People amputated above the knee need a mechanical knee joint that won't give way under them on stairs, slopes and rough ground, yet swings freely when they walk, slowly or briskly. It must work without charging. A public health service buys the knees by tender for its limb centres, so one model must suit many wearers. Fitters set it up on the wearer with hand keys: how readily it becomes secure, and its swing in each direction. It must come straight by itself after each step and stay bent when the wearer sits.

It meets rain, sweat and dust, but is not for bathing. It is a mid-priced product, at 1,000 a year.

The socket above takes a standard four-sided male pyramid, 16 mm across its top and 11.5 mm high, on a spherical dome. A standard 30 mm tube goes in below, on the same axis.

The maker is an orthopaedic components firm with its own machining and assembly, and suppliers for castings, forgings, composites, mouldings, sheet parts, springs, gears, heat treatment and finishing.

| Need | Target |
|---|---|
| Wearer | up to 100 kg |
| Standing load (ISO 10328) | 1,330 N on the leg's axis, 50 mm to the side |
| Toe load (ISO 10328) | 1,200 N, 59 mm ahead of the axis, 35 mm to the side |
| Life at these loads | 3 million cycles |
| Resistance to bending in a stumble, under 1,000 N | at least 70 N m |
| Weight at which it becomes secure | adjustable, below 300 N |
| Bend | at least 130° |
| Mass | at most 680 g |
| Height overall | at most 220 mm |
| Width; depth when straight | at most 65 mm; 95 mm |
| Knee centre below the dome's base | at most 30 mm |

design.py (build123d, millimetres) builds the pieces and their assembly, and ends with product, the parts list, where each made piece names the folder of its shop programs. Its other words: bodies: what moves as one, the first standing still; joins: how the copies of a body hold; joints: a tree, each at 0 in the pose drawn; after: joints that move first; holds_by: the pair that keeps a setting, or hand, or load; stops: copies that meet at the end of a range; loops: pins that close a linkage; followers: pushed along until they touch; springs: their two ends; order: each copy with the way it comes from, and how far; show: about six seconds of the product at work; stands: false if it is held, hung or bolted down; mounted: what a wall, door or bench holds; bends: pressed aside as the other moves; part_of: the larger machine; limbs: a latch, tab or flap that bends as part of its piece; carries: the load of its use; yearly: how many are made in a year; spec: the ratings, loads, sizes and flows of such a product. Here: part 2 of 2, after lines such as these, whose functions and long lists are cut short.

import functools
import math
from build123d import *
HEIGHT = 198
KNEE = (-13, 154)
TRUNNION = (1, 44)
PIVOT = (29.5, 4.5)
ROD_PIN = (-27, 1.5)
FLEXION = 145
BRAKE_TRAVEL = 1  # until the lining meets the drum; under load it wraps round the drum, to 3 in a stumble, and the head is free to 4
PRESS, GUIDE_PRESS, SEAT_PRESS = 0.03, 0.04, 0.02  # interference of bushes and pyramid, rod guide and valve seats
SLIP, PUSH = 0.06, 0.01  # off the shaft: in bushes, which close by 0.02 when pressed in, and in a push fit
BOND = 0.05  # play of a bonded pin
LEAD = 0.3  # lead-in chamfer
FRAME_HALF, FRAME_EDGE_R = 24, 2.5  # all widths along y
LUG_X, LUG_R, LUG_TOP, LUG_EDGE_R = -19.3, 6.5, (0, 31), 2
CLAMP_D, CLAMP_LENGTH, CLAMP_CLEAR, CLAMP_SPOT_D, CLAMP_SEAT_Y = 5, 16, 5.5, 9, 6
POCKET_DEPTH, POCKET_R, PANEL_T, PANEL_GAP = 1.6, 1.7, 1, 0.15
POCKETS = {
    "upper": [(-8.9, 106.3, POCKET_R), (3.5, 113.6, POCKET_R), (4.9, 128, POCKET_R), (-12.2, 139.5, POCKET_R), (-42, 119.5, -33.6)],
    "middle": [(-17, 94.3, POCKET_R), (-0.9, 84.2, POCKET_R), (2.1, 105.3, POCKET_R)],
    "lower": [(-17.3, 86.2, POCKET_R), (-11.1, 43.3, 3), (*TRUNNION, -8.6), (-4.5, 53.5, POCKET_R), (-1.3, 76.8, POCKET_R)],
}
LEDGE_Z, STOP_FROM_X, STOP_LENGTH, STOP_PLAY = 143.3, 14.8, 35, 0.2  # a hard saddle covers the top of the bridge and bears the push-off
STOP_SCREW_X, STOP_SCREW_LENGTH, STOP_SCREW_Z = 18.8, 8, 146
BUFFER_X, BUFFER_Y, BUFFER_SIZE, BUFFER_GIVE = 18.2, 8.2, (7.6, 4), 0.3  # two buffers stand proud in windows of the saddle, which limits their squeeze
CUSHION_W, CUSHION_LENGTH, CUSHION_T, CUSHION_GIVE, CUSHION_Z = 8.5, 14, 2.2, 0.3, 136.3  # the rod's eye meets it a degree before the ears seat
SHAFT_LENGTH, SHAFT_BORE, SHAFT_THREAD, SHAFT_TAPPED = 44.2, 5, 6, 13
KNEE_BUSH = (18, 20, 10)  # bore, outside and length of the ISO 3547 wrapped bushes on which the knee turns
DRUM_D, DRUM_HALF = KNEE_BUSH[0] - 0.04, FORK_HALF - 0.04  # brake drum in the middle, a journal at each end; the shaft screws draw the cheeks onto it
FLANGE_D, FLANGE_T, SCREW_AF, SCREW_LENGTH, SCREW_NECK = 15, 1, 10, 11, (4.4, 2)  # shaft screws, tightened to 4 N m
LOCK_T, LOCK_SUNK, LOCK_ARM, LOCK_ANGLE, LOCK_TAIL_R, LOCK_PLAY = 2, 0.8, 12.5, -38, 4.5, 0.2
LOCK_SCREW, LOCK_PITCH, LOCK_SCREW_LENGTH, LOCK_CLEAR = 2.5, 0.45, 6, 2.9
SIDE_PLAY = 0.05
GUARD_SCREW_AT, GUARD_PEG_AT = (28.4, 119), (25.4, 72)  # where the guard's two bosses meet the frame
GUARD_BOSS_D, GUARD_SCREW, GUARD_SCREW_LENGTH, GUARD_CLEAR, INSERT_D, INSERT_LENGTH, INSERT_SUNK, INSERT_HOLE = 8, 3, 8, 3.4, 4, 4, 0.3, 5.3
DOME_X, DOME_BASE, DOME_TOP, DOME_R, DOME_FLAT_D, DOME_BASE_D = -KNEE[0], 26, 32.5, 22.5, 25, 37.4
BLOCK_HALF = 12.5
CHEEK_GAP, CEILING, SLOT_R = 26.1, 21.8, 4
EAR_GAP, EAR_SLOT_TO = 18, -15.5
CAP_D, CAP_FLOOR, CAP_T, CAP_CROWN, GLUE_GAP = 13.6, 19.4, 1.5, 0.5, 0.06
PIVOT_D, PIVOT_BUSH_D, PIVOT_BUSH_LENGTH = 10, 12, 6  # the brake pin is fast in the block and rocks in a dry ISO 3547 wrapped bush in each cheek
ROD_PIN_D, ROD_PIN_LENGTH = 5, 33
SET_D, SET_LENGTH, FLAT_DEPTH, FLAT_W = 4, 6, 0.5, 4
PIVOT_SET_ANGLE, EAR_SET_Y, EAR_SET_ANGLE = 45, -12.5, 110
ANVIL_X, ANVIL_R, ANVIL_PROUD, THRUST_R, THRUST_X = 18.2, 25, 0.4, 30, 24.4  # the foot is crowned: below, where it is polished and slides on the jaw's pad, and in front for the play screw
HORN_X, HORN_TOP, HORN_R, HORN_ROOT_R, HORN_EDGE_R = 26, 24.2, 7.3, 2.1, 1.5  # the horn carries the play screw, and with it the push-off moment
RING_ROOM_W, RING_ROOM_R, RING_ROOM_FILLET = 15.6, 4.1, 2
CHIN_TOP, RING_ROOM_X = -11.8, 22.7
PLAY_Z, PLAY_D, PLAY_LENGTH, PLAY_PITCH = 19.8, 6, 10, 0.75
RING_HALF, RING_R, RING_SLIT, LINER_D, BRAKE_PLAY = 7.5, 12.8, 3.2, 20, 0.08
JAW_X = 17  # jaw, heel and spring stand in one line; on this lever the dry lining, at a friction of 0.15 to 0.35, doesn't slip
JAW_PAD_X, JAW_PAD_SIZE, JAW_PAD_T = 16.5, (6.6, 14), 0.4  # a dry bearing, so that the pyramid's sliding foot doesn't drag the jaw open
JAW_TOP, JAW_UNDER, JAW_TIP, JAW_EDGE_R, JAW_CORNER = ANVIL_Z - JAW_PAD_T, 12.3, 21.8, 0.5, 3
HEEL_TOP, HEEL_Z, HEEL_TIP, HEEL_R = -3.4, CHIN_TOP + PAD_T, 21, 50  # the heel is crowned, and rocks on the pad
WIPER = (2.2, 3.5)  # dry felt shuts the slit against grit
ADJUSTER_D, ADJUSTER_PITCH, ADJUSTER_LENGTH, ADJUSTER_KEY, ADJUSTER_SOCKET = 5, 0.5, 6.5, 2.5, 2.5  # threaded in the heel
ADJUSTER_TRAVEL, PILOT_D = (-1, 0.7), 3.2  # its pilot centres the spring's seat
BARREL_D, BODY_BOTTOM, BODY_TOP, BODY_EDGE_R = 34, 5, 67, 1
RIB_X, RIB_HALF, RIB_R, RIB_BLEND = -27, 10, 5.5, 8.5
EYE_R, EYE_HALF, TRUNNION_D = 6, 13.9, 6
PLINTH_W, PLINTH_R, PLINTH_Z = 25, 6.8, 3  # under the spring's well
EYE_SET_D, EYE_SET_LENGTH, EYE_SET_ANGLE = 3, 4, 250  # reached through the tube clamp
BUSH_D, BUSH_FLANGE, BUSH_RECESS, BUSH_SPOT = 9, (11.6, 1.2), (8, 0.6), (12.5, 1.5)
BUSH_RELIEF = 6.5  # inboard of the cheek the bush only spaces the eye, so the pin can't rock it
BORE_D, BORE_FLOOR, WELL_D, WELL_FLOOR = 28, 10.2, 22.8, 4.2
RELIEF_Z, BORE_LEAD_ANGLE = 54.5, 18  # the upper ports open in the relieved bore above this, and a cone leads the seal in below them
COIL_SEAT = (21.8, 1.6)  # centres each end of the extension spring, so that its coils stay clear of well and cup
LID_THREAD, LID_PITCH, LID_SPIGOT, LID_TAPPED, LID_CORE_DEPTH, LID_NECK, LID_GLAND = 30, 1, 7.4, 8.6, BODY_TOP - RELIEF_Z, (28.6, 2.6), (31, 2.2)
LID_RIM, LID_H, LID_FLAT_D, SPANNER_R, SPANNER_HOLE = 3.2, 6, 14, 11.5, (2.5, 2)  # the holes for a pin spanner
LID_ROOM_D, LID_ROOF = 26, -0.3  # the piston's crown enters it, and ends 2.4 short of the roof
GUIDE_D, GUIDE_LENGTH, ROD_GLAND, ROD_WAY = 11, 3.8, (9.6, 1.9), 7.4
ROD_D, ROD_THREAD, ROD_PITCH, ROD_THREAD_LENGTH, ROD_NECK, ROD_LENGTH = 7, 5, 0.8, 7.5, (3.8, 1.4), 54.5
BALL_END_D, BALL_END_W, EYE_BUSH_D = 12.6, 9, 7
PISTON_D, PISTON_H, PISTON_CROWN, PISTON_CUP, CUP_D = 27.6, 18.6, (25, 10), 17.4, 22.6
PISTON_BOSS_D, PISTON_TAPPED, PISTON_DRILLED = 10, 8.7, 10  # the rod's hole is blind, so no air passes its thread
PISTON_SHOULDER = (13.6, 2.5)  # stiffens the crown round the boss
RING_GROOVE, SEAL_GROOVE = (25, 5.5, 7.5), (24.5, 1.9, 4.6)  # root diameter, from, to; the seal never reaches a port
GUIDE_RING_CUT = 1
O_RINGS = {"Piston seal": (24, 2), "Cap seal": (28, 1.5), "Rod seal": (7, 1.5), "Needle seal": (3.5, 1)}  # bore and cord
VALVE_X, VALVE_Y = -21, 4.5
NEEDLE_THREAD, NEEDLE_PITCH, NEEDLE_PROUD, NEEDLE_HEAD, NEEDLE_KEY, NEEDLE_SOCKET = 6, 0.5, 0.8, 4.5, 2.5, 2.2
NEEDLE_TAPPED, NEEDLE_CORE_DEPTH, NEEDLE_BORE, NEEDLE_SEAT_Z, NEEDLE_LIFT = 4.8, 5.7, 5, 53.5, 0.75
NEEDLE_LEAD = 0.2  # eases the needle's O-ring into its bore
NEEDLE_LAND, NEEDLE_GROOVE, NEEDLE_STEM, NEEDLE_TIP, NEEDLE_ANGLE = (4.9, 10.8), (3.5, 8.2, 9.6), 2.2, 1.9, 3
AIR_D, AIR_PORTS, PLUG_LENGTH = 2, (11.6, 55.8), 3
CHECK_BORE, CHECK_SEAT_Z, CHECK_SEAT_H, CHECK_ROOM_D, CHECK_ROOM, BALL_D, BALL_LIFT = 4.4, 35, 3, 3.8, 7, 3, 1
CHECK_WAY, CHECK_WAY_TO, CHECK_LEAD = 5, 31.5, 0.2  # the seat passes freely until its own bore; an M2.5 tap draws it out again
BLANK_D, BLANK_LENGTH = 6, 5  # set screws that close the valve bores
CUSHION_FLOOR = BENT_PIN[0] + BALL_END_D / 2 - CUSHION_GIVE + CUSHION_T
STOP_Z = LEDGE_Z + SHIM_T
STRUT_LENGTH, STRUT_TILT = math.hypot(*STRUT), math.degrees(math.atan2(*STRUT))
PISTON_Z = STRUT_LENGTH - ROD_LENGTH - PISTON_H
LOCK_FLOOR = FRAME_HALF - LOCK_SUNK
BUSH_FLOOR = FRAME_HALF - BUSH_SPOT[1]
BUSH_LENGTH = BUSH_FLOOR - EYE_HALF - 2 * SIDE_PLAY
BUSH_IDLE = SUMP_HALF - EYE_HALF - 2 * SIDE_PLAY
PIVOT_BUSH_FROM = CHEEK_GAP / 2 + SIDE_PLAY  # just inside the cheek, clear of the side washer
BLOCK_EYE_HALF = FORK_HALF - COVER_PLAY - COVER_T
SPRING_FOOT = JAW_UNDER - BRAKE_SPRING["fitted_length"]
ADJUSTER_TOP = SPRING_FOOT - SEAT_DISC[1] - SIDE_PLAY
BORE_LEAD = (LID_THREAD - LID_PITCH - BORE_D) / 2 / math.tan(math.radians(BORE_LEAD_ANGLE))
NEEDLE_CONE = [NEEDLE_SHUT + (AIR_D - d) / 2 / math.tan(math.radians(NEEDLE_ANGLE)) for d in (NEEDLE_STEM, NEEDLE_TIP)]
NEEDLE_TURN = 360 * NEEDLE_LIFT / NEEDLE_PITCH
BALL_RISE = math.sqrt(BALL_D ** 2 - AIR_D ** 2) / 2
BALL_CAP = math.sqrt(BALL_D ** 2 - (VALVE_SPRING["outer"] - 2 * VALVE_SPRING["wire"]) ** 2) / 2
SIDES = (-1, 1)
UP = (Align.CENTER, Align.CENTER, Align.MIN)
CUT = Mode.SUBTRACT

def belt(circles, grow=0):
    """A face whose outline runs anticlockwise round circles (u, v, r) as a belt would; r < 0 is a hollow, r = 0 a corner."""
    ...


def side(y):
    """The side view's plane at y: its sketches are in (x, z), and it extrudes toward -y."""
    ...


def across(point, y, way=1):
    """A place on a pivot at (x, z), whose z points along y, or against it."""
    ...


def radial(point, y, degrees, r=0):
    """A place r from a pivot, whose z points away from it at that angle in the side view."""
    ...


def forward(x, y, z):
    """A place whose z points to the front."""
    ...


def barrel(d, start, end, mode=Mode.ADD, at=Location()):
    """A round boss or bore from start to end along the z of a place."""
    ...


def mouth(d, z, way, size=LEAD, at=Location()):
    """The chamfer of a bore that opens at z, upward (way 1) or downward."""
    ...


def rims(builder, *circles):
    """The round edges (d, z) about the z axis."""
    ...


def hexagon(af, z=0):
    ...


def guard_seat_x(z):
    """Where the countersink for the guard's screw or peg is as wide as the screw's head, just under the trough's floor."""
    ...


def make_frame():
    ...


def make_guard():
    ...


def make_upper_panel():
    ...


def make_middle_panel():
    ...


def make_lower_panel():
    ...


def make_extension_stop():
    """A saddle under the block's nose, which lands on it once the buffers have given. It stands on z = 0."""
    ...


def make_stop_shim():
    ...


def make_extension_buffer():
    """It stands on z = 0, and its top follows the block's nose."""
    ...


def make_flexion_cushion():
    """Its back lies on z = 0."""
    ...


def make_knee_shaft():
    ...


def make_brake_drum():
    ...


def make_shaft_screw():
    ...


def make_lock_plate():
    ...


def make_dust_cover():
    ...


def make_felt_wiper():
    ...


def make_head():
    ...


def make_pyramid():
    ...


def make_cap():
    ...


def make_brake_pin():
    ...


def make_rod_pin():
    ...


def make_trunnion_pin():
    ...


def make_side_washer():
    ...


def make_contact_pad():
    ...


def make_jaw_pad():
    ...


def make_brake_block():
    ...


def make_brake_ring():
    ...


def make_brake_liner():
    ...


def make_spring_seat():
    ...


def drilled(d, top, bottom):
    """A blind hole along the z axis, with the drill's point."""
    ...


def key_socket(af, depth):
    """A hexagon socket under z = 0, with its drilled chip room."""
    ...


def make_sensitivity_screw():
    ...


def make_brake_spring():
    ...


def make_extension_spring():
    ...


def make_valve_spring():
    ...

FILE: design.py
def cylinder_outline():
    """The barrel and the valve rib behind it, seen along the axis."""
    blend_y = RIB_HALF + RIB_BLEND
    blend_x = -math.sqrt((BARREL_D / 2 + RIB_BLEND + 0.01) ** 2 - blend_y ** 2)
    return belt([(0, 0, BARREL_D / 2), (blend_x, blend_y, -RIB_BLEND), (RIB_X + RIB_R, RIB_HALF - RIB_R, RIB_R), (RIB_X + RIB_R, RIB_R - RIB_HALF, RIB_R), (blend_x, -blend_y, -RIB_BLEND)])


def cylinder_blank():
    with BuildPart() as blank:
        extrude(Pos(0, 0, BODY_BOTTOM) * cylinder_outline(), BODY_TOP - BODY_BOTTOM)
        fillet([e for f in blank.faces().filter_by(Plane.XY) for e in f.edges()], BODY_EDGE_R)
        with BuildSketch(Plane.XY.offset(PLINTH_Z)):
            RectangleRounded(PLINTH_W, 2 * EYE_HALF, PLINTH_R)
        extrude(amount=BODY_BOTTOM - PLINTH_Z)
        extrude(side(0) * belt([(0, 0, EYE_R), (EYE_R, PLINTH_Z, 0), (-EYE_R, PLINTH_Z, 0)]), EYE_HALF, both=True)
    return blank.part


def make_cylinder_body():
    with BuildPart() as body:
        add(cylinder_blank())
        barrel(TRUNNION_D, -EYE_HALF, EYE_HALF, CUT, across((0, 0), 0))
        barrel(EYE_SET_D, 0, EYE_R + 1, CUT, radial((0, 0), 0, EYE_SET_ANGLE))
        for d, floor in ((COIL_SEAT[0], WELL_FLOOR), (WELL_D, WELL_FLOOR + COIL_SEAT[1]), (BORE_D, BORE_FLOOR)):
            barrel(d, floor, BODY_TOP, CUT)
        for d, depth in ((LID_THREAD - LID_PITCH, LID_CORE_DEPTH), (LID_THREAD, LID_TAPPED), LID_GLAND):
            barrel(d, BODY_TOP - depth, BODY_TOP, CUT)
        with Locations((0, 0, RELIEF_Z - BORE_LEAD)):
            Cone(BORE_D / 2, (LID_THREAD - LID_PITCH) / 2, BORE_LEAD, align=UP, mode=CUT)
        mouth(LID_GLAND[0], BODY_TOP, 1)
        # Two passages join the chambers: from below a blanking screw, the check valve, the needle's seat, its seal and its thread
        for s in SIDES:
            way = Pos(VALVE_X, s * VALVE_Y)
            for d, top in ((BLANK_D, BODY_BOTTOM + BLANK_LENGTH + 0.4), (CHECK_WAY, CHECK_WAY_TO), (CHECK_BORE, CHECK_SEAT_Z), (CHECK_ROOM_D, CHECK_SEAT_Z + CHECK_ROOM), (AIR_D, NEEDLE_SEAT_Z)):
                barrel(d, BODY_BOTTOM, top, CUT, way)
            mouth(CHECK_BORE, CHECK_WAY_TO, -1, (CHECK_WAY - CHECK_BORE) / 2, way)
            for d, depth in ((NEEDLE_BORE, BODY_TOP - NEEDLE_SEAT_Z), (NEEDLE_THREAD - NEEDLE_PITCH, NEEDLE_CORE_DEPTH), (NEEDLE_THREAD, NEEDLE_TAPPED)):
                barrel(d, BODY_TOP - depth, BODY_TOP, CUT, way)
            mouth(NEEDLE_BORE, BODY_TOP - NEEDLE_CORE_DEPTH, 1, NEEDLE_LEAD, way)
            for z in AIR_PORTS:
                barrel(AIR_D + BOND, RIB_X - 1, -WELL_D / 2, CUT, forward(0, s * VALVE_Y, z))
    return body.part


def make_cylinder_cap():
    with BuildPart() as cap:
        with BuildSketch(Plane.XZ):
            Polygon((0, 0), (BARREL_D / 2, 0), (BARREL_D / 2, LID_RIM), (LID_FLAT_D / 2, LID_H), (0, LID_H), align=None)
        revolve()
        fillet(rims(cap, (BARREL_D, LID_RIM)), 1.5)
        barrel(LID_NECK[0], 0, -LID_NECK[1])
        barrel(LID_THREAD, -LID_NECK[1], -LID_SPIGOT)
        barrel(ROD_WAY, -LID_SPIGOT, LID_H, CUT)
        for d, top in ((ROD_GLAND[0], GUIDE_LENGTH + ROD_GLAND[1]), (GUIDE_D, GUIDE_LENGTH), (LID_ROOM_D, 0)):
            barrel(d, -LID_SPIGOT, LID_ROOF + top, CUT)
        chamfer(rims(cap, (LID_THREAD, -LID_SPIGOT)), 0.7)
        chamfer(rims(cap, (GUIDE_D, LID_ROOF)), LEAD)
        for s in SIDES:
            barrel(SPANNER_HOLE[0], SPANNER_HOLE[1], LID_H, CUT, Pos(s * SPANNER_R, 0))
    return cap.part


def sleeve(outside, inside, length):
    """A plain bush, with a lead-in on every edge."""
    with BuildPart() as bush:
        barrel(outside, 0, length)
        barrel(inside, 0, length, CUT)
        chamfer(bush.edges().filter_by(GeomType.CIRCLE), LEAD)
    return bush.part


def make_rod_guide():
    return sleeve(GUIDE_D + GUIDE_PRESS, ROD_D, GUIDE_LENGTH)


def make_eye_bush():
    return sleeve(EYE_BUSH_D + PRESS, ROD_PIN_D, EAR_GAP - 4 * SIDE_PLAY)


def make_valve_seat():
    with BuildPart() as seat:
        barrel(CHECK_BORE + SEAT_PRESS, 0, -CHECK_SEAT_H)
        chamfer(seat.edges().filter_by(GeomType.CIRCLE), CHECK_LEAD)
        barrel(AIR_D, 0, -CHECK_SEAT_H, CUT)
    return seat.part


def make_piston_rod():
    with BuildPart() as rod:
        Sphere(BALL_END_D / 2)
        barrel(ROD_D - SLIP, 0, -ROD_LENGTH)
        barrel(ROD_NECK[0], -ROD_LENGTH, -ROD_LENGTH - ROD_NECK[1])
        barrel(ROD_THREAD, -ROD_LENGTH - ROD_NECK[1], -ROD_LENGTH - ROD_THREAD_LENGTH)
        chamfer(rims(rod, (ROD_THREAD, -ROD_LENGTH - ROD_THREAD_LENGTH)), 0.6)
        chamfer(rims(rod, (ROD_D - SLIP, -ROD_LENGTH)), LEAD)
        for s in SIDES:
            barrel(BALL_END_D, BALL_END_W / 2, BALL_END_D, CUT, across((0, 0), 0, s))
        barrel(EYE_BUSH_D, -BALL_END_W, BALL_END_W, CUT, across((0, 0), 0))
    return rod.part


def make_piston():
    with BuildPart() as piston:
        barrel(PISTON_D, 0, PISTON_H - PISTON_CROWN[1])
        barrel(PISTON_CROWN[0], 0, PISTON_H)
        for root, start, end in (RING_GROOVE, SEAL_GROOVE):
            barrel(BORE_D, start, end, CUT)
            barrel(root, start, end)
        barrel(CUP_D, 0, PISTON_CUP - COIL_SEAT[1], CUT)
        barrel(COIL_SEAT[0], 0, PISTON_CUP, CUT)
        barrel(PISTON_BOSS_D, 0, PISTON_CUP)
        barrel(PISTON_SHOULDER[0], PISTON_CUP - PISTON_SHOULDER[1], PISTON_CUP)
        chamfer(rims(piston, (PISTON_D, 0), (CUP_D, 0), (PISTON_CROWN[0], PISTON_H)), 2 * LEAD)
        barrel(ROD_THREAD, PISTON_H - PISTON_TAPPED, PISTON_H, CUT)
        drilled(ROD_THREAD - ROD_PITCH, PISTON_H, PISTON_H - PISTON_DRILLED)
    return piston.part


def make_guide_ring():
    with BuildPart() as ring:
        barrel(BORE_D - SLIP, 0, RING_GROOVE[2] - RING_GROOVE[1] - 2 * SIDE_PLAY)
        barrel(RING_GROOVE[0], 0, RING_GROOVE[2], CUT)
        Box(BORE_D, GUIDE_RING_CUT, BORE_D, align=(Align.MIN, Align.CENTER, Align.CENTER), mode=CUT)
    return ring.part


def make_valve_needle():
    with BuildPart() as needle:
        barrel(NEEDLE_THREAD, 0, -NEEDLE_HEAD)
        barrel(NEEDLE_LAND[0], 0, -NEEDLE_LAND[1])
        barrel(NEEDLE_THREAD, -NEEDLE_GROOVE[1], -NEEDLE_GROOVE[2], CUT)
        barrel(NEEDLE_GROOVE[0], -NEEDLE_GROOVE[1], -NEEDLE_GROOVE[2])
        barrel(NEEDLE_STEM, -NEEDLE_LAND[1], -NEEDLE_CONE[0])
        with Locations((0, 0, -NEEDLE_CONE[1])):
            Cone(NEEDLE_TIP / 2, NEEDLE_STEM / 2, NEEDLE_CONE[1] - NEEDLE_CONE[0], align=UP)
        chamfer(rims(needle, (NEEDLE_THREAD, 0), (NEEDLE_THREAD, -NEEDLE_HEAD), (NEEDLE_LAND[0], -NEEDLE_LAND[1])), 0.4)
        key_socket(NEEDLE_KEY, NEEDLE_SOCKET)
    return needle.part


def make_trunnion_bush():
    with BuildPart() as bush:
        barrel(BUSH_FLANGE[0], 0, BUSH_FLANGE[1])
        barrel(BUSH_D + PRESS, 0, -BUSH_LENGTH)
        barrel(TRUNNION_D, -BUSH_LENGTH, BUSH_FLANGE[1], CUT)
        barrel(BUSH_RECESS[0], BUSH_FLANGE[1] - BUSH_RECESS[1], BUSH_FLANGE[1], CUT)
        barrel(BUSH_RELIEF, -BUSH_LENGTH, BUSH_IDLE - BUSH_LENGTH, CUT)
        chamfer(rims(bush, BUSH_FLANGE, (BUSH_D + PRESS, -BUSH_LENGTH), (BUSH_RELIEF, -BUSH_LENGTH)), LEAD)
    return bush.part


# Bought parts

def cap_screw(d, length, head_d, key):
    with BuildPart() as screw:
        barrel(head_d, 0, d)
        barrel(d, 0, -length)
        chamfer(rims(screw, (head_d, d), (d, -length)), 0.1 * d)
        extrude(hexagon(key, d), -0.55 * d, mode=CUT)
    return screw.part


def countersunk_screw(d, length, key):
    with BuildPart() as screw:
        barrel(d, 0, -length)
        Cone(d / 2, 1.12 * d, 0.62 * d, align=(Align.CENTER, Align.CENTER, Align.MAX))
        chamfer(rims(screw, (d, -length)), 0.1 * d)
        extrude(hexagon(key), -0.44 * d, mode=CUT)
    return screw.part


def set_screw(d, length):
    with BuildPart() as screw:
        barrel(d, 0, -length)
        chamfer(rims(screw, (d, -length)), 0.12 * d)
        extrude(hexagon(d / 2), -0.5 * d, mode=CUT)
    return screw.part


def dowel(d, length):
    with BuildPart() as pin:
        barrel(d, 0, length)
        chamfer(pin.edges().filter_by(GeomType.CIRCLE), 0.1 * d)
    return pin.part


def ring(inside, outside, length):
    with BuildPart() as part:
        barrel(outside, 0, length)
        barrel(inside, 0, length, CUT)
    return part.part


def o_ring(bore, cord):
    with BuildPart() as seal:
        Torus((bore + cord) / 2, cord / 2)
    return seal.part


def ball(d):
    with BuildPart() as part:
        Sphere(d / 2)
    return part.part


# Places
AT_KNEE = Pos(KNEE[0], 0, KNEE[1])
AT_GUARD_SCREW = forward(GUARD_SCREW_AT[0], 0, GUARD_SCREW_AT[1])
AT_CYLINDER = Location((TRUNNION[0], 0, TRUNNION[1]), (0, STRUT_TILT, 0))
AT_PISTON = AT_CYLINDER * Pos(0, 0, PISTON_Z)
AT_LID = AT_CYLINDER * Pos(0, 0, BODY_TOP)
AT_SPRING = AT_KNEE * Pos(JAW_X, 0, SPRING_FOOT)
AT_VALVES = [AT_CYLINDER * Pos(VALVE_X, s * VALVE_Y) for s in SIDES]  # the flexion passage, then the extension passage
AT_NEEDLES = [at * Pos(0, 0, BODY_TOP + NEEDLE_PROUD) for at in AT_VALVES]
FLIP = Rot(180, 0, 0)
AT_CHECKS = [AT_VALVES[0] * Pos(0, 0, CHECK_SEAT_Z), AT_VALVES[1] * Pos(0, 0, CHECK_SEAT_Z + CHECK_ROOM) * FLIP]  # each ball's seat; z is the way it opens
AT_LOCKS = [across(KNEE, s * LOCK_FLOOR, s) * Rot(0, 0, -s * LOCK_ANGLE) for s in SIDES]
AT_PLAY_SCREW = AT_KNEE * forward(THRUST_X + PLAY_LENGTH, 0, PLAY_Z)


def panel_places(name):
    x, z, _ = POCKETS[name][0]
    return [Location((x, y, z), (90, 0, 0)) for y in (POCKET_DEPTH - FRAME_HALF, FRAME_HALF - POCKET_DEPTH + PANEL_T)]


if __name__ == "__main__":
    short_set_screw = set_screw(SET_D, SET_LENGTH)
    assembly = Compound(children=[
        Location() * make_frame(),  # Frame-1
        Location() * make_guard(),  # Guard-1
        *[at * make_upper_panel() for at in panel_places("upper")],  # Upper panel
        *[at * make_middle_panel() for at in panel_places("middle")],  # Middle panel
        *[at * make_lower_panel() for at in panel_places("lower")],  # Lower panel
        AT_GUARD_SCREW * Pos(0, 0, INSERT_SUNK) * FLIP * ring(GUARD_SCREW, INSERT_D, -INSERT_LENGTH),  # Guard insert-1
        forward(guard_seat_x(GUARD_SCREW_AT[1]), 0, GUARD_SCREW_AT[1]) * FLIP * countersunk_screw(GUARD_SCREW, GUARD_SCREW_LENGTH, 2),  # Guard screw-1
        Pos(0, 0, LEDGE_Z) * make_stop_shim(),  # Stop shim-1
        Pos(0, 0, STOP_Z) * make_extension_stop(),  # Extension stop-1
        Pos(STOP_SCREW_X, 0, STOP_SCREW_Z) * countersunk_screw(LOCK_SCREW, STOP_SCREW_LENGTH, 1.5),  # Stop screw-1
        *[Pos(BUFFER_X, s * BUFFER_Y, STOP_Z) * make_extension_buffer() for s in SIDES],  # Extension buffer
        Location((CUSHION_FLOOR, 0, CUSHION_Z), (0, -90, 0)) * make_flexion_cushion(),  # Flexion cushion-1
        across((LUG_X, LUG_R), CLAMP_SEAT_Y) * cap_screw(CLAMP_D, CLAMP_LENGTH, 8.5, 4),  # Clamp screw-1
        across(KNEE, 0) * make_knee_shaft(),  # Knee shaft-1
        across(KNEE, 0) * make_brake_drum(),  # Brake drum-1
        *[at * Pos(0, 0, -FLANGE_T) * make_shaft_screw() for at in AT_LOCKS],  # Shaft screw
        *[at * make_lock_plate() for at in AT_LOCKS],  # Lock plate
        *[at * Pos(LOCK_ARM, 0, LOCK_T) * countersunk_screw(LOCK_SCREW, LOCK_SCREW_LENGTH, 1.5) for at in AT_LOCKS],  # Lock screw
        AT_KNEE * make_brake_block(),  # Brake block-1
        *[across(KNEE, s * RING_ROOM_W / 2, s) * ring(*KNEE_BUSH) for s in SIDES],  # Knee bush
        *[across(KNEE, s * BLOCK_EYE_HALF, s) * make_dust_cover() for s in SIDES],  # Dust cover
        AT_KNEE * make_brake_ring(),  # Brake ring-1
        across(KNEE, 0) * make_brake_liner(),  # Brake liner-1
        AT_KNEE * Pos((DRUM_D + WIPER[0]) / 2, 0, -WIPER[1] / 2) * make_felt_wiper(),  # Felt wiper-1
        AT_KNEE * Pos(JAW_X, 0, CHIN_TOP) * make_contact_pad(),  # Contact pad-1
        AT_KNEE * Pos(JAW_PAD_X, 0, JAW_TOP) * make_jaw_pad(),  # Jaw pad-1
        AT_SPRING * make_brake_spring(),  # Brake spring-1
        AT_SPRING * make_spring_seat(),  # Spring seat-1
        AT_KNEE * Pos(JAW_X, 0, ADJUSTER_TOP - ADJUSTER_LENGTH) * FLIP * make_sensitivity_screw(),  # Sensitivity screw-1
        AT_PLAY_SCREW * set_screw(PLAY_D, PLAY_LENGTH),  # Play screw-1
        AT_KNEE * make_head(),  # Head-1
        AT_KNEE * Pos(DOME_X, 0, DOME_TOP) * make_pyramid(),  # Pyramid-1
        AT_KNEE * across(PIVOT, 0) * Rot(0, 0, -PIVOT_SET_ANGLE) * make_brake_pin(),  # Brake pin-1
        AT_KNEE * radial(PIVOT, 0, PIVOT_SET_ANGLE, PIVOT_D / 2 - FLAT_DEPTH + SET_LENGTH) * short_set_screw,  # Pin set screw-1
        *[AT_KNEE * across(PIVOT, s * BLOCK_HALF, s) * make_side_washer() for s in SIDES],  # Side washer
        *[AT_KNEE * across(PIVOT, s * PIVOT_BUSH_FROM, s) * ring(PIVOT_D, PIVOT_BUSH_D, PIVOT_BUSH_LENGTH) for s in SIDES],  # Pivot bush
        *[AT_KNEE * across(PIVOT, s * CAP_FLOOR, s) * make_cap() for s in SIDES],  # Cap
        AT_KNEE * across(ROD_PIN, 0) * Rot(0, 0, -EAR_SET_ANGLE) * make_rod_pin(),  # Rod pin-1
        AT_KNEE * radial(ROD_PIN, EAR_SET_Y, EAR_SET_ANGLE, ROD_PIN_D / 2 - FLAT_DEPTH + SET_LENGTH) * short_set_screw,  # Pin set screw-2
        AT_CYLINDER * make_cylinder_body(),  # Cylinder body-1
        AT_LID * make_cylinder_cap(),  # Cylinder cap-1

        AT_LID * Pos(0, 0, -LID_GLAND[1] / 2) * o_ring(*O_RINGS["Cap seal"]),  # Cap seal-1
        AT_LID * Pos(0, 0, LID_ROOF) * make_rod_guide(),  # Rod guide-1
        AT_LID * Pos(0, 0, LID_ROOF + GUIDE_LENGTH + ROD_GLAND[1] / 2) * o_ring(*O_RINGS["Rod seal"]),  # Rod seal-1
        *[at * make_valve_needle() for at in AT_NEEDLES],  # Valve needle
        *[at * Pos(0, 0, -sum(NEEDLE_GROOVE[1:]) / 2) * o_ring(*O_RINGS["Needle seal"]) for at in AT_NEEDLES],  # Needle seal
        *[at * Pos(0, 0, CHECK_SEAT_Z) * make_valve_seat() for at in AT_VALVES],  # Valve seat
        *[at * Pos(0, 0, BALL_RISE) * ball(BALL_D) for at in AT_CHECKS],  # Valve ball
        *[at * Pos(0, 0, BALL_RISE + BALL_CAP) * make_valve_spring() for at in AT_CHECKS],  # Valve spring
        *[at * Pos(0, 0, BODY_BOTTOM) * FLIP * set_screw(BLANK_D, BLANK_LENGTH) for at in AT_VALVES],  # Blanking screw
        *[AT_CYLINDER * forward(RIB_X, s * VALVE_Y, z) * dowel(AIR_D, PLUG_LENGTH) for s in SIDES for z in AIR_PORTS],  # Port plug
        AT_CYLINDER * Pos(0, 0, WELL_FLOOR) * make_extension_spring(),  # Extension spring-1
        AT_CYLINDER * across((0, 0), 0) * Rot(0, 0, -EYE_SET_ANGLE) * make_trunnion_pin(),  # Trunnion pin-1
        AT_CYLINDER * radial((0, 0), 0, EYE_SET_ANGLE, TRUNNION_D / 2 - FLAT_DEPTH + EYE_SET_LENGTH) * set_screw(EYE_SET_D, EYE_SET_LENGTH),  # Trunnion set screw-1
        *[across(TRUNNION, s * BUSH_FLOOR, s) * make_trunnion_bush() for s in SIDES],  # Trunnion bush
        AT_CYLINDER * Pos(0, 0, STRUT_LENGTH) * make_piston_rod(),  # Piston rod-1
        AT_KNEE * across(ROD_PIN, 2 * SIDE_PLAY - EAR_GAP / 2) * make_eye_bush(),  # Eye bush-1
        AT_PISTON * make_piston(),  # Piston-1
        AT_PISTON * Pos(0, 0, sum(SEAL_GROOVE[1:]) / 2) * o_ring(*O_RINGS["Piston seal"]),  # Piston seal-1
        AT_PISTON * Pos(0, 0, RING_GROOVE[1] + SIDE_PLAY) * make_guide_ring(),  # Guide ring-1
    ])


def spot(place, *point):
    return list((place * Pos(*point or (0, 0, 0))).position)


def heading(place, way=1):
    return list(Plane(place).z_dir * way)


def made(name, material, finish, **more):
    return {name: {"folder": name.lower().replace(" ", "_"), "material": material, "finish": finish, **more}}


def thread(male, d, pitch, start, end, at=Location()):
    return {"male": male, "d": d, "pitch": pitch, "from": spot(at, 0, 0, start), "to": spot(at, 0, 0, end)}


def put(copies, way, travel, **more):
    return {"put": copies if isinstance(copies, list) else [copies], "from": list(way), "travel": travel, **more}


def pair(name, travel):
    """Steps that put a piece in from each side."""
    return [put(f"{name}-{n}", (0, s, 0), travel) for n, s in zip((1, 2), SIDES)]


def both(*names):
    return [f"{name}-{n}" for name in names for n in (1, 2)]


CHAMPAGNE, STEEL = "#9a8c78 anodised aluminium", "stainless steel"
FRONT, BACK, ABOVE, BELOW, NEAR, FAR = (1, 0, 0), (-1, 0, 0), (0, 0, 1), (0, 0, -1), (0, -1, 0), (0, 1, 0)
ALONG, AGAINST = heading(AT_CYLINDER), heading(AT_CYLINDER, -1)
PORTS = [[spot(at, PLUG_LENGTH + AIR_D, 0, z) for z in AIR_PORTS] for at in AT_VALVES]

# The knee has no motor, wiring or electronics: the wearer's thigh drives it.
product = {
    "name": "Single-axis prosthetic knee with load brake and air cylinder",
    "yearly": 1000,
    "pieces": {
        **made("Frame", "aluminium 7075-T6", CHAMPAGNE),
        **made("Head", "aluminium 7075-T6", CHAMPAGNE),
        **made("Brake block", "aluminium 7075-T6", CHAMPAGNE, threads=[thread(False, PLAY_D, PLAY_PITCH, THRUST_X + PLAY_LENGTH, HORN_X, forward(0, 0, PLAY_Z))]),
        **made("Brake ring", "stainless steel 420", STEEL, threads=[thread(False, ADJUSTER_D, ADJUSTER_PITCH, HEEL_Z, HEEL_TOP, Pos(JAW_X, 0))]),
        **made("Pyramid", "stainless steel 420", "#8c806e stainless steel"),
        **made("Guard", "TPU", "black plastic"),
        **made("Upper panel", "PC", "#2b2b2d plastic"),
        **made("Middle panel", "PC", "#2b2b2d plastic"),
        **made("Lower panel", "PC", "#2b2b2d plastic"),
        **made("Cap", "aluminium 6061-T6", "#a01e32 anodised aluminium"),
        **made("Extension stop", "phenolic laminate", "black plastic"),
        **made("Stop shim", "stainless spring steel 301", STEEL),
        # Buffers and cushion are polyurethane, 90 Shore A
        **made("Extension buffer", "TPU", "black rubber"),
        **made("Flexion cushion", "TPU", "black rubber"),
        # Knee shaft and drum are cut from bar that is sold quenched and tempered (1.4021+QT800); the grade's name doesn't say so
        **made("Knee shaft", "stainless steel 420", STEEL, threads=[thread(False, SHAFT_THREAD, 1, s * SHAFT_LENGTH / 2, s * (SHAFT_LENGTH / 2 - SHAFT_TAPPED)) for s in SIDES]),
        **made("Brake drum", "stainless steel 420", STEEL),
        **made("Shaft screw", "stainless steel 420", STEEL, threads=[thread(True, SHAFT_THREAD, 1, -SCREW_NECK[1], -SCREW_LENGTH)]),
        **made("Lock plate", "stainless steel 304", STEEL),
        **made("Dust cover", "acetal (POM)", "black plastic"),
        **made("Felt wiper", "felt", "grey felt"),
        **made("Brake liner", "phosphor bronze", "bronze"),
        **made("Brake pin", "stainless steel 420", STEEL),
        **made("Side washer", "phenolic laminate", "brown plastic"),
        **made("Contact pad", "stainless spring steel 301", STEEL),
        # The brake spring has ground ends; that step is not listed
        **made("Brake spring", "spring steel", "steel"),
        **made("Spring seat", "aluminium 7075-T6", "aluminium"),
        **made("Sensitivity screw", "phosphor bronze", "bronze", threads=[thread(True, ADJUSTER_D, ADJUSTER_PITCH, 0, -ADJUSTER_LENGTH)]),
        **made("Rod pin", "stainless steel 420", "blackened steel"),
        **made("Cylinder body", "aluminium 6061-T6", "#1e1e20 anodised aluminium",
               threads=[thread(False, LID_THREAD, LID_PITCH, BODY_TOP - LID_GLAND[1], BODY_TOP - LID_TAPPED),
                        *(thread(False, NEEDLE_THREAD, NEEDLE_PITCH, BODY_TOP, BODY_TOP - NEEDLE_TAPPED, Pos(VALVE_X, s * VALVE_Y)) for s in SIDES)]),
        **made("Cylinder cap", "aluminium 6061-T6", "#b9b4a8 anodised aluminium", threads=[thread(True, LID_THREAD, LID_PITCH, -LID_NECK[1], -LID_SPIGOT)]),
        **made("Rod guide", "phosphor bronze", "bronze"),
        **made("Piston rod", "stainless steel 303", "blackened steel", threads=[thread(True, ROD_THREAD, ROD_PITCH, -ROD_LENGTH - ROD_NECK[1], -ROD_LENGTH - ROD_THREAD_LENGTH)]),
        **made("Eye bush", "phosphor bronze", "bronze"),
        **made("Piston", "aluminium 6061-T6", "aluminium", threads=[thread(False, ROD_THREAD, ROD_PITCH, PISTON_H, PISTON_H - PISTON_TAPPED)]),
        **made("Guide ring", "PTFE", "white plastic", flexible=True),
        # The extension spring has ground ends, and is shot-peened and preset; those steps are not listed
        **made("Extension spring", "spring steel", "steel"),
        **made("Valve needle", "stainless steel 303", STEEL, threads=[thread(True, NEEDLE_THREAD, NEEDLE_PITCH, 0, -NEEDLE_HEAD)]),
        **made("Valve seat", "brass C360", "brass"),
        **made("Valve spring", "stainless steel 304", STEEL),
        **made("Trunnion pin", "stainless steel 420", STEEL),
        **made("Trunnion bush", "phosphor bronze", "nickel"),
        # The jaw pad is the PTFE-faced laminate that lines dry spherical plain bearings (SAE AS81820), bonded by its phenolic back; the grade's name doesn't say so
        **made("Jaw pad", "phenolic laminate", "brown plastic"),
        "Guard insert": {"bought": "INSERT M3x4"},
        "Guard screw": {"bought": "ISO10642 M3x8"},
        "Lock screw": {"bought": "ISO10642 M2.5x6"},
        "Clamp screw": {"bought": "ISO4762 M5x16"},
        "Play screw": {"bought": "set screw M6 x 0.75 x 10, flat point, 45H, with a polyamide locking patch (DIN 267-28)", "material": "alloy steel 42CrMo4", "finish": "blackened steel", "grams": 1.6,
                       "threads": [thread(True, PLAY_D, PLAY_PITCH, 0, -PLAY_LENGTH)]},
        "Pin set screw": {"bought": "ISO4026 M4x6"},
        "Trunnion set screw": {"bought": "ISO4026 M3x4"},
        "Blanking screw": {"bought": "ISO4026 M6x5"},
        "Stop screw": {"bought": "ISO10642 M2.5x8"},
        "Knee bush": {"bought": "wrapped bush ISO 3547, 18 x 20 x 10, steel-backed PTFE, runs dry", "material": "steel DC01", "finish": "steel", "grams": 4.2},
        "Pivot bush": {"bought": "wrapped bush ISO 3547, 10 x 12 x 6, steel-backed PTFE, runs dry", "material": "steel DC01", "finish": "steel", "grams": 1.5},
        "Port plug": {"bought": "ISO2338 2x3"},
        "Valve ball": {"bought": "BALL 3"},
        **{name: {"bought": f"ORING {bore}x{cord}", "material": "rubber NBR"} for name, (bore, cord) in O_RINGS.items()},
    },
    "bodies": {
        "shin": ["Frame-1"],
        "brake block": ["Brake block-1", "Brake ring-1", "Brake liner-1", "Felt wiper-1", "Contact pad-1", "Jaw pad-1", "Brake spring-1", "Brake pin-1", "Pin set screw-1", *both("Knee bush", "Dust cover", "Side washer")],
        "head": ["Head-1", "Pyramid-1", "Rod pin-1", "Pin set screw-2", *both("Pivot bush", "Cap")],
        "cylinder": ["Cylinder body-1", "Cylinder cap-1", "Cap seal-1", "Rod guide-1", "Rod seal-1", "Extension spring-1", "Trunnion pin-1", "Trunnion set screw-1",
                     *both("Valve seat", "Valve spring", "Blanking screw"), *(f"Port plug-{n}" for n in range(1, 5))],
        "piston": ["Piston rod-1", "Eye bush-1", "Piston-1", "Piston seal-1", "Guide ring-1"],
        "sensitivity screw": ["Sensitivity screw-1", "Spring seat-1"],
        "play screw": ["Play screw-1"],
        "flexion needle": ["Valve needle-1", "Needle seal-1"],
        "extension needle": ["Valve needle-2", "Needle seal-2"],
        "flexion ball": ["Valve ball-1"],
        "extension ball": ["Valve ball-2"],
    },
    "joins": [
        *([panel, "Frame-1", "glue"] for panel in both("Upper panel", "Middle panel", "Lower panel")),
        ["Guard insert-1", "Guard-1", "press"],  # knurled and melted in
        ["Guard-1", "Frame-1", "snap"],
        *([bush, "Frame-1", "press"] for bush in both("Trunnion bush")),
        *([buffer, "Stop shim-1", "glue"] for buffer in both("Extension buffer")),
        ["Flexion cushion-1", "Frame-1", "glue"],
        *([bush, "Brake block-1", "press"] for bush in both("Knee bush")),
        *([washer, "Brake block-1", "glue"] for washer in both("Side washer")),
        ["Brake liner-1", "Brake ring-1", "glue"],  # bonded on a mandrel, which sets its bore
        ["Felt wiper-1", "Brake ring-1", "glue"],
        ["Contact pad-1", "Brake block-1", "glue"],
        ["Jaw pad-1", "Brake ring-1", "glue"],
        *(["Knee shaft-1", seat, "glue"] for seat in ("Frame-1", "Brake drum-1")),  # a medium retaining compound, so that the shaft presses out for service
        *([piece, "Head-1", "press"] for piece in ("Pyramid-1", *both("Pivot bush"))),
        *([cap, "Head-1", "glue"] for cap in both("Cap")),
        ["Rod guide-1", "Cylinder cap-1", "press"],
        *([seat, "Cylinder body-1", "press"] for seat in both("Valve seat")),
        *([f"Port plug-{n}", "Cylinder body-1", "glue"] for n in range(1, 5)),  # anaerobic sealant
        *([screw, "Cylinder body-1", "glue"] for screw in both("Blanking screw")),
        ["Eye bush-1", "Piston rod-1", "press"],
        ["Piston-1", "Piston rod-1", "glue"],  # threadlocker
        # The set screws, the screws of the lock plates, the stop and the guard, and the cylinder's cap take a threadlocker that a key undoes; it is not listed
        # The sensitivity screw has a polyamide locking patch like the play screw's; it is not drawn
    ],
    "joints": [
        {"name": "knee", "type": "hinge", "on": "shin", "moves": "brake block", "at": spot(AT_KNEE), "axis": NEAR, "range": [0, FLEXION], "after": {"brake": 0}, "holds_by": "load"},
        {"name": "brake", "type": "hinge", "on": "brake block", "moves": "head", "at": spot(AT_KNEE * across(PIVOT, 0)), "axis": NEAR, "range": [0, BRAKE_TRAVEL], "after": {"knee": 0},
         "holds_by": ["Pyramid-1", "Play screw-1"]},
        {"name": "trunnion", "type": "hinge", "on": "shin", "moves": "cylinder", "at": spot(AT_CYLINDER), "axis": FAR},
        {"name": "piston", "type": "slide", "on": "cylinder", "moves": "piston", "at": spot(AT_PISTON), "axis": AGAINST},
        {"name": "sensitivity", "type": "screw", "on": "brake block", "moves": "sensitivity screw", "at": spot(AT_SPRING), "axis": ABOVE, "pitch": ADJUSTER_PITCH,
         "range": [360 * travel / ADJUSTER_PITCH for travel in ADJUSTER_TRAVEL], "holds_by": ["Sensitivity screw-1", "Brake ring-1"]},
        {"name": "play", "type": "screw", "on": "brake block", "moves": "play screw", "at": spot(AT_PLAY_SCREW), "axis": BACK, "pitch": PLAY_PITCH,
         "range": [-135, 90], "after": {"knee": 0, "brake": BRAKE_TRAVEL}, "holds_by": ["Play screw-1", "Brake block-1"]},
        *({"name": f"{name} valve", "type": "screw", "on": "cylinder", "moves": f"{name} needle", "at": spot(at), "axis": AGAINST, "pitch": NEEDLE_PITCH,
           "range": [-NEEDLE_TURN, NEEDLE_TURN], "holds_by": [f"Needle seal-{n}", "Cylinder body-1"]}
          for n, name, at in zip((1, 2), ("flexion", "extension"), AT_NEEDLES)),
        *({"name": f"{name} check", "type": "slide", "on": "cylinder", "moves": f"{name} ball", "at": spot(at), "axis": heading(at), "range": [0, BALL_LIFT], "holds_by": "load"}
          for name, at in zip(("flexion", "extension"), AT_CHECKS)),
    ],
    "stands": False,
    "mounted": ["Frame-1"],
    "part_of": "above-knee leg prosthesis",
    "stops": [
        {"joint": "knee", "at": 0, "between": ["Brake block-1", "Extension buffer-1"]},
        {"joint": "knee", "at": FLEXION, "between": ["Head-1", "Frame-1"]},
        {"joint": "brake", "at": 0, "between": ["Pyramid-1", "Play screw-1"]},
    ],
    "loops": [{"between": ["piston", "head"], "at": spot(AT_KNEE * across(ROD_PIN, 0)), "axis": FAR}],
    "bends": [["Flexion cushion-1", "Piston rod-1"]],
    "limbs": [
        {"name": "jaw", "of": "Brake ring-1", "box": [[-RING_R - 1, -RING_HALF - 1, 0], [JAW_TIP + 1, RING_HALF + 1, CEILING]],
         "at": spot(AT_KNEE, -(RING_R + LINER_D / 2) / 2, 0, 0), "axis": FAR, "range": [0, 0.55], "with": ["Jaw pad-1"]},
        {"name": "lining", "of": "Brake liner-1", "box": [[-RING_R, -RING_R, -RING_R], [RING_R, 0, RING_R]],
         "at": spot(AT_KNEE, -LINER_D / 2, 0, 0), "axis": FAR, "range": [0, 0.55]},
    ],
    "followers": [
        {"joint": "jaw", "between": ["Jaw pad-1", "Pyramid-1"], "toward": -1},
        {"joint": "lining", "between": ["lining", "jaw"], "toward": -1},
    ],
    "springs": [
        {"copy": "Extension spring-1", "from": ["cylinder", spot(AT_CYLINDER, 0, 0, WELL_FLOOR)], "to": ["piston", spot(AT_PISTON, 0, 0, PISTON_CUP)]},
        {"copy": "Brake spring-1", "from": ["sensitivity screw", spot(AT_SPRING)], "to": ["jaw", spot(AT_KNEE, JAW_X, 0, JAW_UNDER)]},
        *({"copy": f"Valve spring-{n}", "from": [f"{name} ball", spot(at, 0, 0, BALL_RISE + BALL_CAP)], "to": ["cylinder", spot(at, 0, 0, CHECK_ROOM)]}
          for n, name, at in zip((1, 2), ("flexion", "extension"), AT_CHECKS)),
    ],
    "order": [
        {"group": "piston", "steps": [
            {"put": ["Piston-1"]},
            put("Piston seal-1", AGAINST, 10),
            put("Guide ring-1", ALONG, 15),
        ]},
        {"group": "rod", "steps": [
            {"put": ["Cylinder cap-1"]},
            put("Rod seal-1", AGAINST, 20),
            put("Rod guide-1", AGAINST, 20),
            put("Cap seal-1", AGAINST, 15),
            put("Piston rod-1", ALONG, 30),
            put("Eye bush-1", NEAR, 25),
            put("@piston", AGAINST, 15),
        ]},
        *({"group": f"needle {n}", "steps": [{"put": [f"Valve needle-{n}"]}, put(f"Needle seal-{n}", AGAINST, 12)]} for n in (1, 2)),
        {"group": "cylinder", "steps": [
            {"put": ["Cylinder body-1"]},
            put(["Valve spring-1", "Valve ball-2"], AGAINST, 45),
            put(["Valve ball-1", "Valve spring-2"], AGAINST, 45),
            put(both("Valve seat"), AGAINST, 40),
            put(both("Blanking screw"), AGAINST, 10),
            put([f"Port plug-{n}" for n in range(1, 5)], heading(AT_CYLINDER * forward(0, 0, 0), -1), 8),
            put("@needle 1", ALONG, 20),
            put("@needle 2", ALONG, 20),
            put("Extension spring-1", ALONG, 68),
            put("@rod", ALONG, 30),
        ]},
        {"group": "brake spring", "steps": [{"put": ["Spring seat-1"]}, put("Brake spring-1", ABOVE, 10)]},
        {"group": "ring", "steps": [
            {"put": ["Brake ring-1"]},
            put("Jaw pad-1", ABOVE, 10),
            put("Brake liner-1", NEAR, 20),
            put("Felt wiper-1", NEAR, 20),
            put("@brake spring", FRONT, 15),
            put("Sensitivity screw-1", BELOW, 15),
        ]},
        {"group": "brake", "steps": [
            {"put": ["Brake block-1"]},
            *pair("Knee bush", 14),
            *pair("Side washer", 8),
            put("Contact pad-1", ABOVE, 40),
            put("@ring", BACK, 40),
        ]},
        {"group": "head", "steps": [
            {"put": ["Head-1"]},
            put("Pyramid-1", BELOW, 55),
            *pair("Pivot bush", 12),
            put("@brake", BELOW, 38),
            put("Brake pin-1", FAR, 45),
            put("Pin set screw-1", heading(radial(PIVOT, 0, PIVOT_SET_ANGLE)), 12),
            put("Play screw-1", FRONT, 15),
            *pair("Cap", 8),
            put("Brake drum-1", NEAR, 42),  # set to a splined gauge, and clamped so by the play screw until the shaft is in
            *pair("Dust cover", 12),
        ]},
        {"group": "stop", "steps": [{"put": ["Stop shim-1"]}, put(both("Extension buffer"), ABOVE, 10)]},
        {"group": "guard", "steps": [{"put": ["Guard-1"]}, put("Guard insert-1", BACK, 10)]},
        {"put": ["Frame-1"]},
        *pair("Trunnion bush", 14),
        put("@stop", ABOVE, 30),
        put("Extension stop-1", ABOVE, 30),
        put("Stop screw-1", ABOVE, 30),
        put("Flexion cushion-1", BACK, 50),
        *pair("Upper panel", 5),
        *pair("Middle panel", 5),
        *pair("Lower panel", 5),
        put("@head", ABOVE, 40),
        put("Knee shaft-1", NEAR, 50),
        *pair("Shaft screw", 16),
        *pair("Lock plate", 8),
        *pair("Lock screw", 10),
        put("@guard", FRONT, 55),
        put("Guard screw-1", BACK, 60),
        put("@cylinder", BACK, 50),
        put("Trunnion pin-1", NEAR, 52),
        put("Trunnion set screw-1", heading(AT_CYLINDER * radial((0, 0), 0, EYE_SET_ANGLE)), 45),
        put("Rod pin-1", NEAR, 40),
        put("Pin set screw-2", heading(radial(ROD_PIN, 0, EAR_SET_ANGLE)), 10),
        put("Clamp screw-1", FAR, 25),
    ],
    "show": [
        {"move": {"knee": knee, "brake": brake}, "seconds": seconds}
        for knee, brake, seconds in ((0, BRAKE_TRAVEL, 0.5), (0, 0, 0.4), (65, 0, 0.9), (0, 0, 0.8), (FLEXION, 0, 1.9), (0, 0, 1.6))
    ],
    "carries": [{"on": ["Pyramid-1"], "newtons": 1330}],
    "spec": {
        "size": [None, None, HEIGHT],
        "grams": 680,
        "loads": [  # a 100 kg wearer, with the sideways offsets of ISO 10328: standing, and pushing off from the toe, when the load passes ahead of the knee and the extension stop holds it
            {"on": "Pyramid-1", "newtons": 1330, "way": list(BELOW), "at": [0, 50, HEIGHT]},
            {"on": "Pyramid-1", "newtons": 1200, "way": list(BELOW), "at": [KNEE[0] + 72, 35, HEIGHT]},
        ],
        "flows": [  # bending drives air from under the piston to above it, straightening drives it back
            {"of": "air", "bar": 18, "in": ends[0], "out": ends[1], "open": {f"{name} valve": -NEEDLE_TURN, f"{name} check": BALL_LIFT}, "shut": {f"{name} valve": NEEDLE_TURN}}
            for name, ends in (("flexion", PORTS[0]), ("extension", PORTS[1][::-1]))
        ],
    },
}
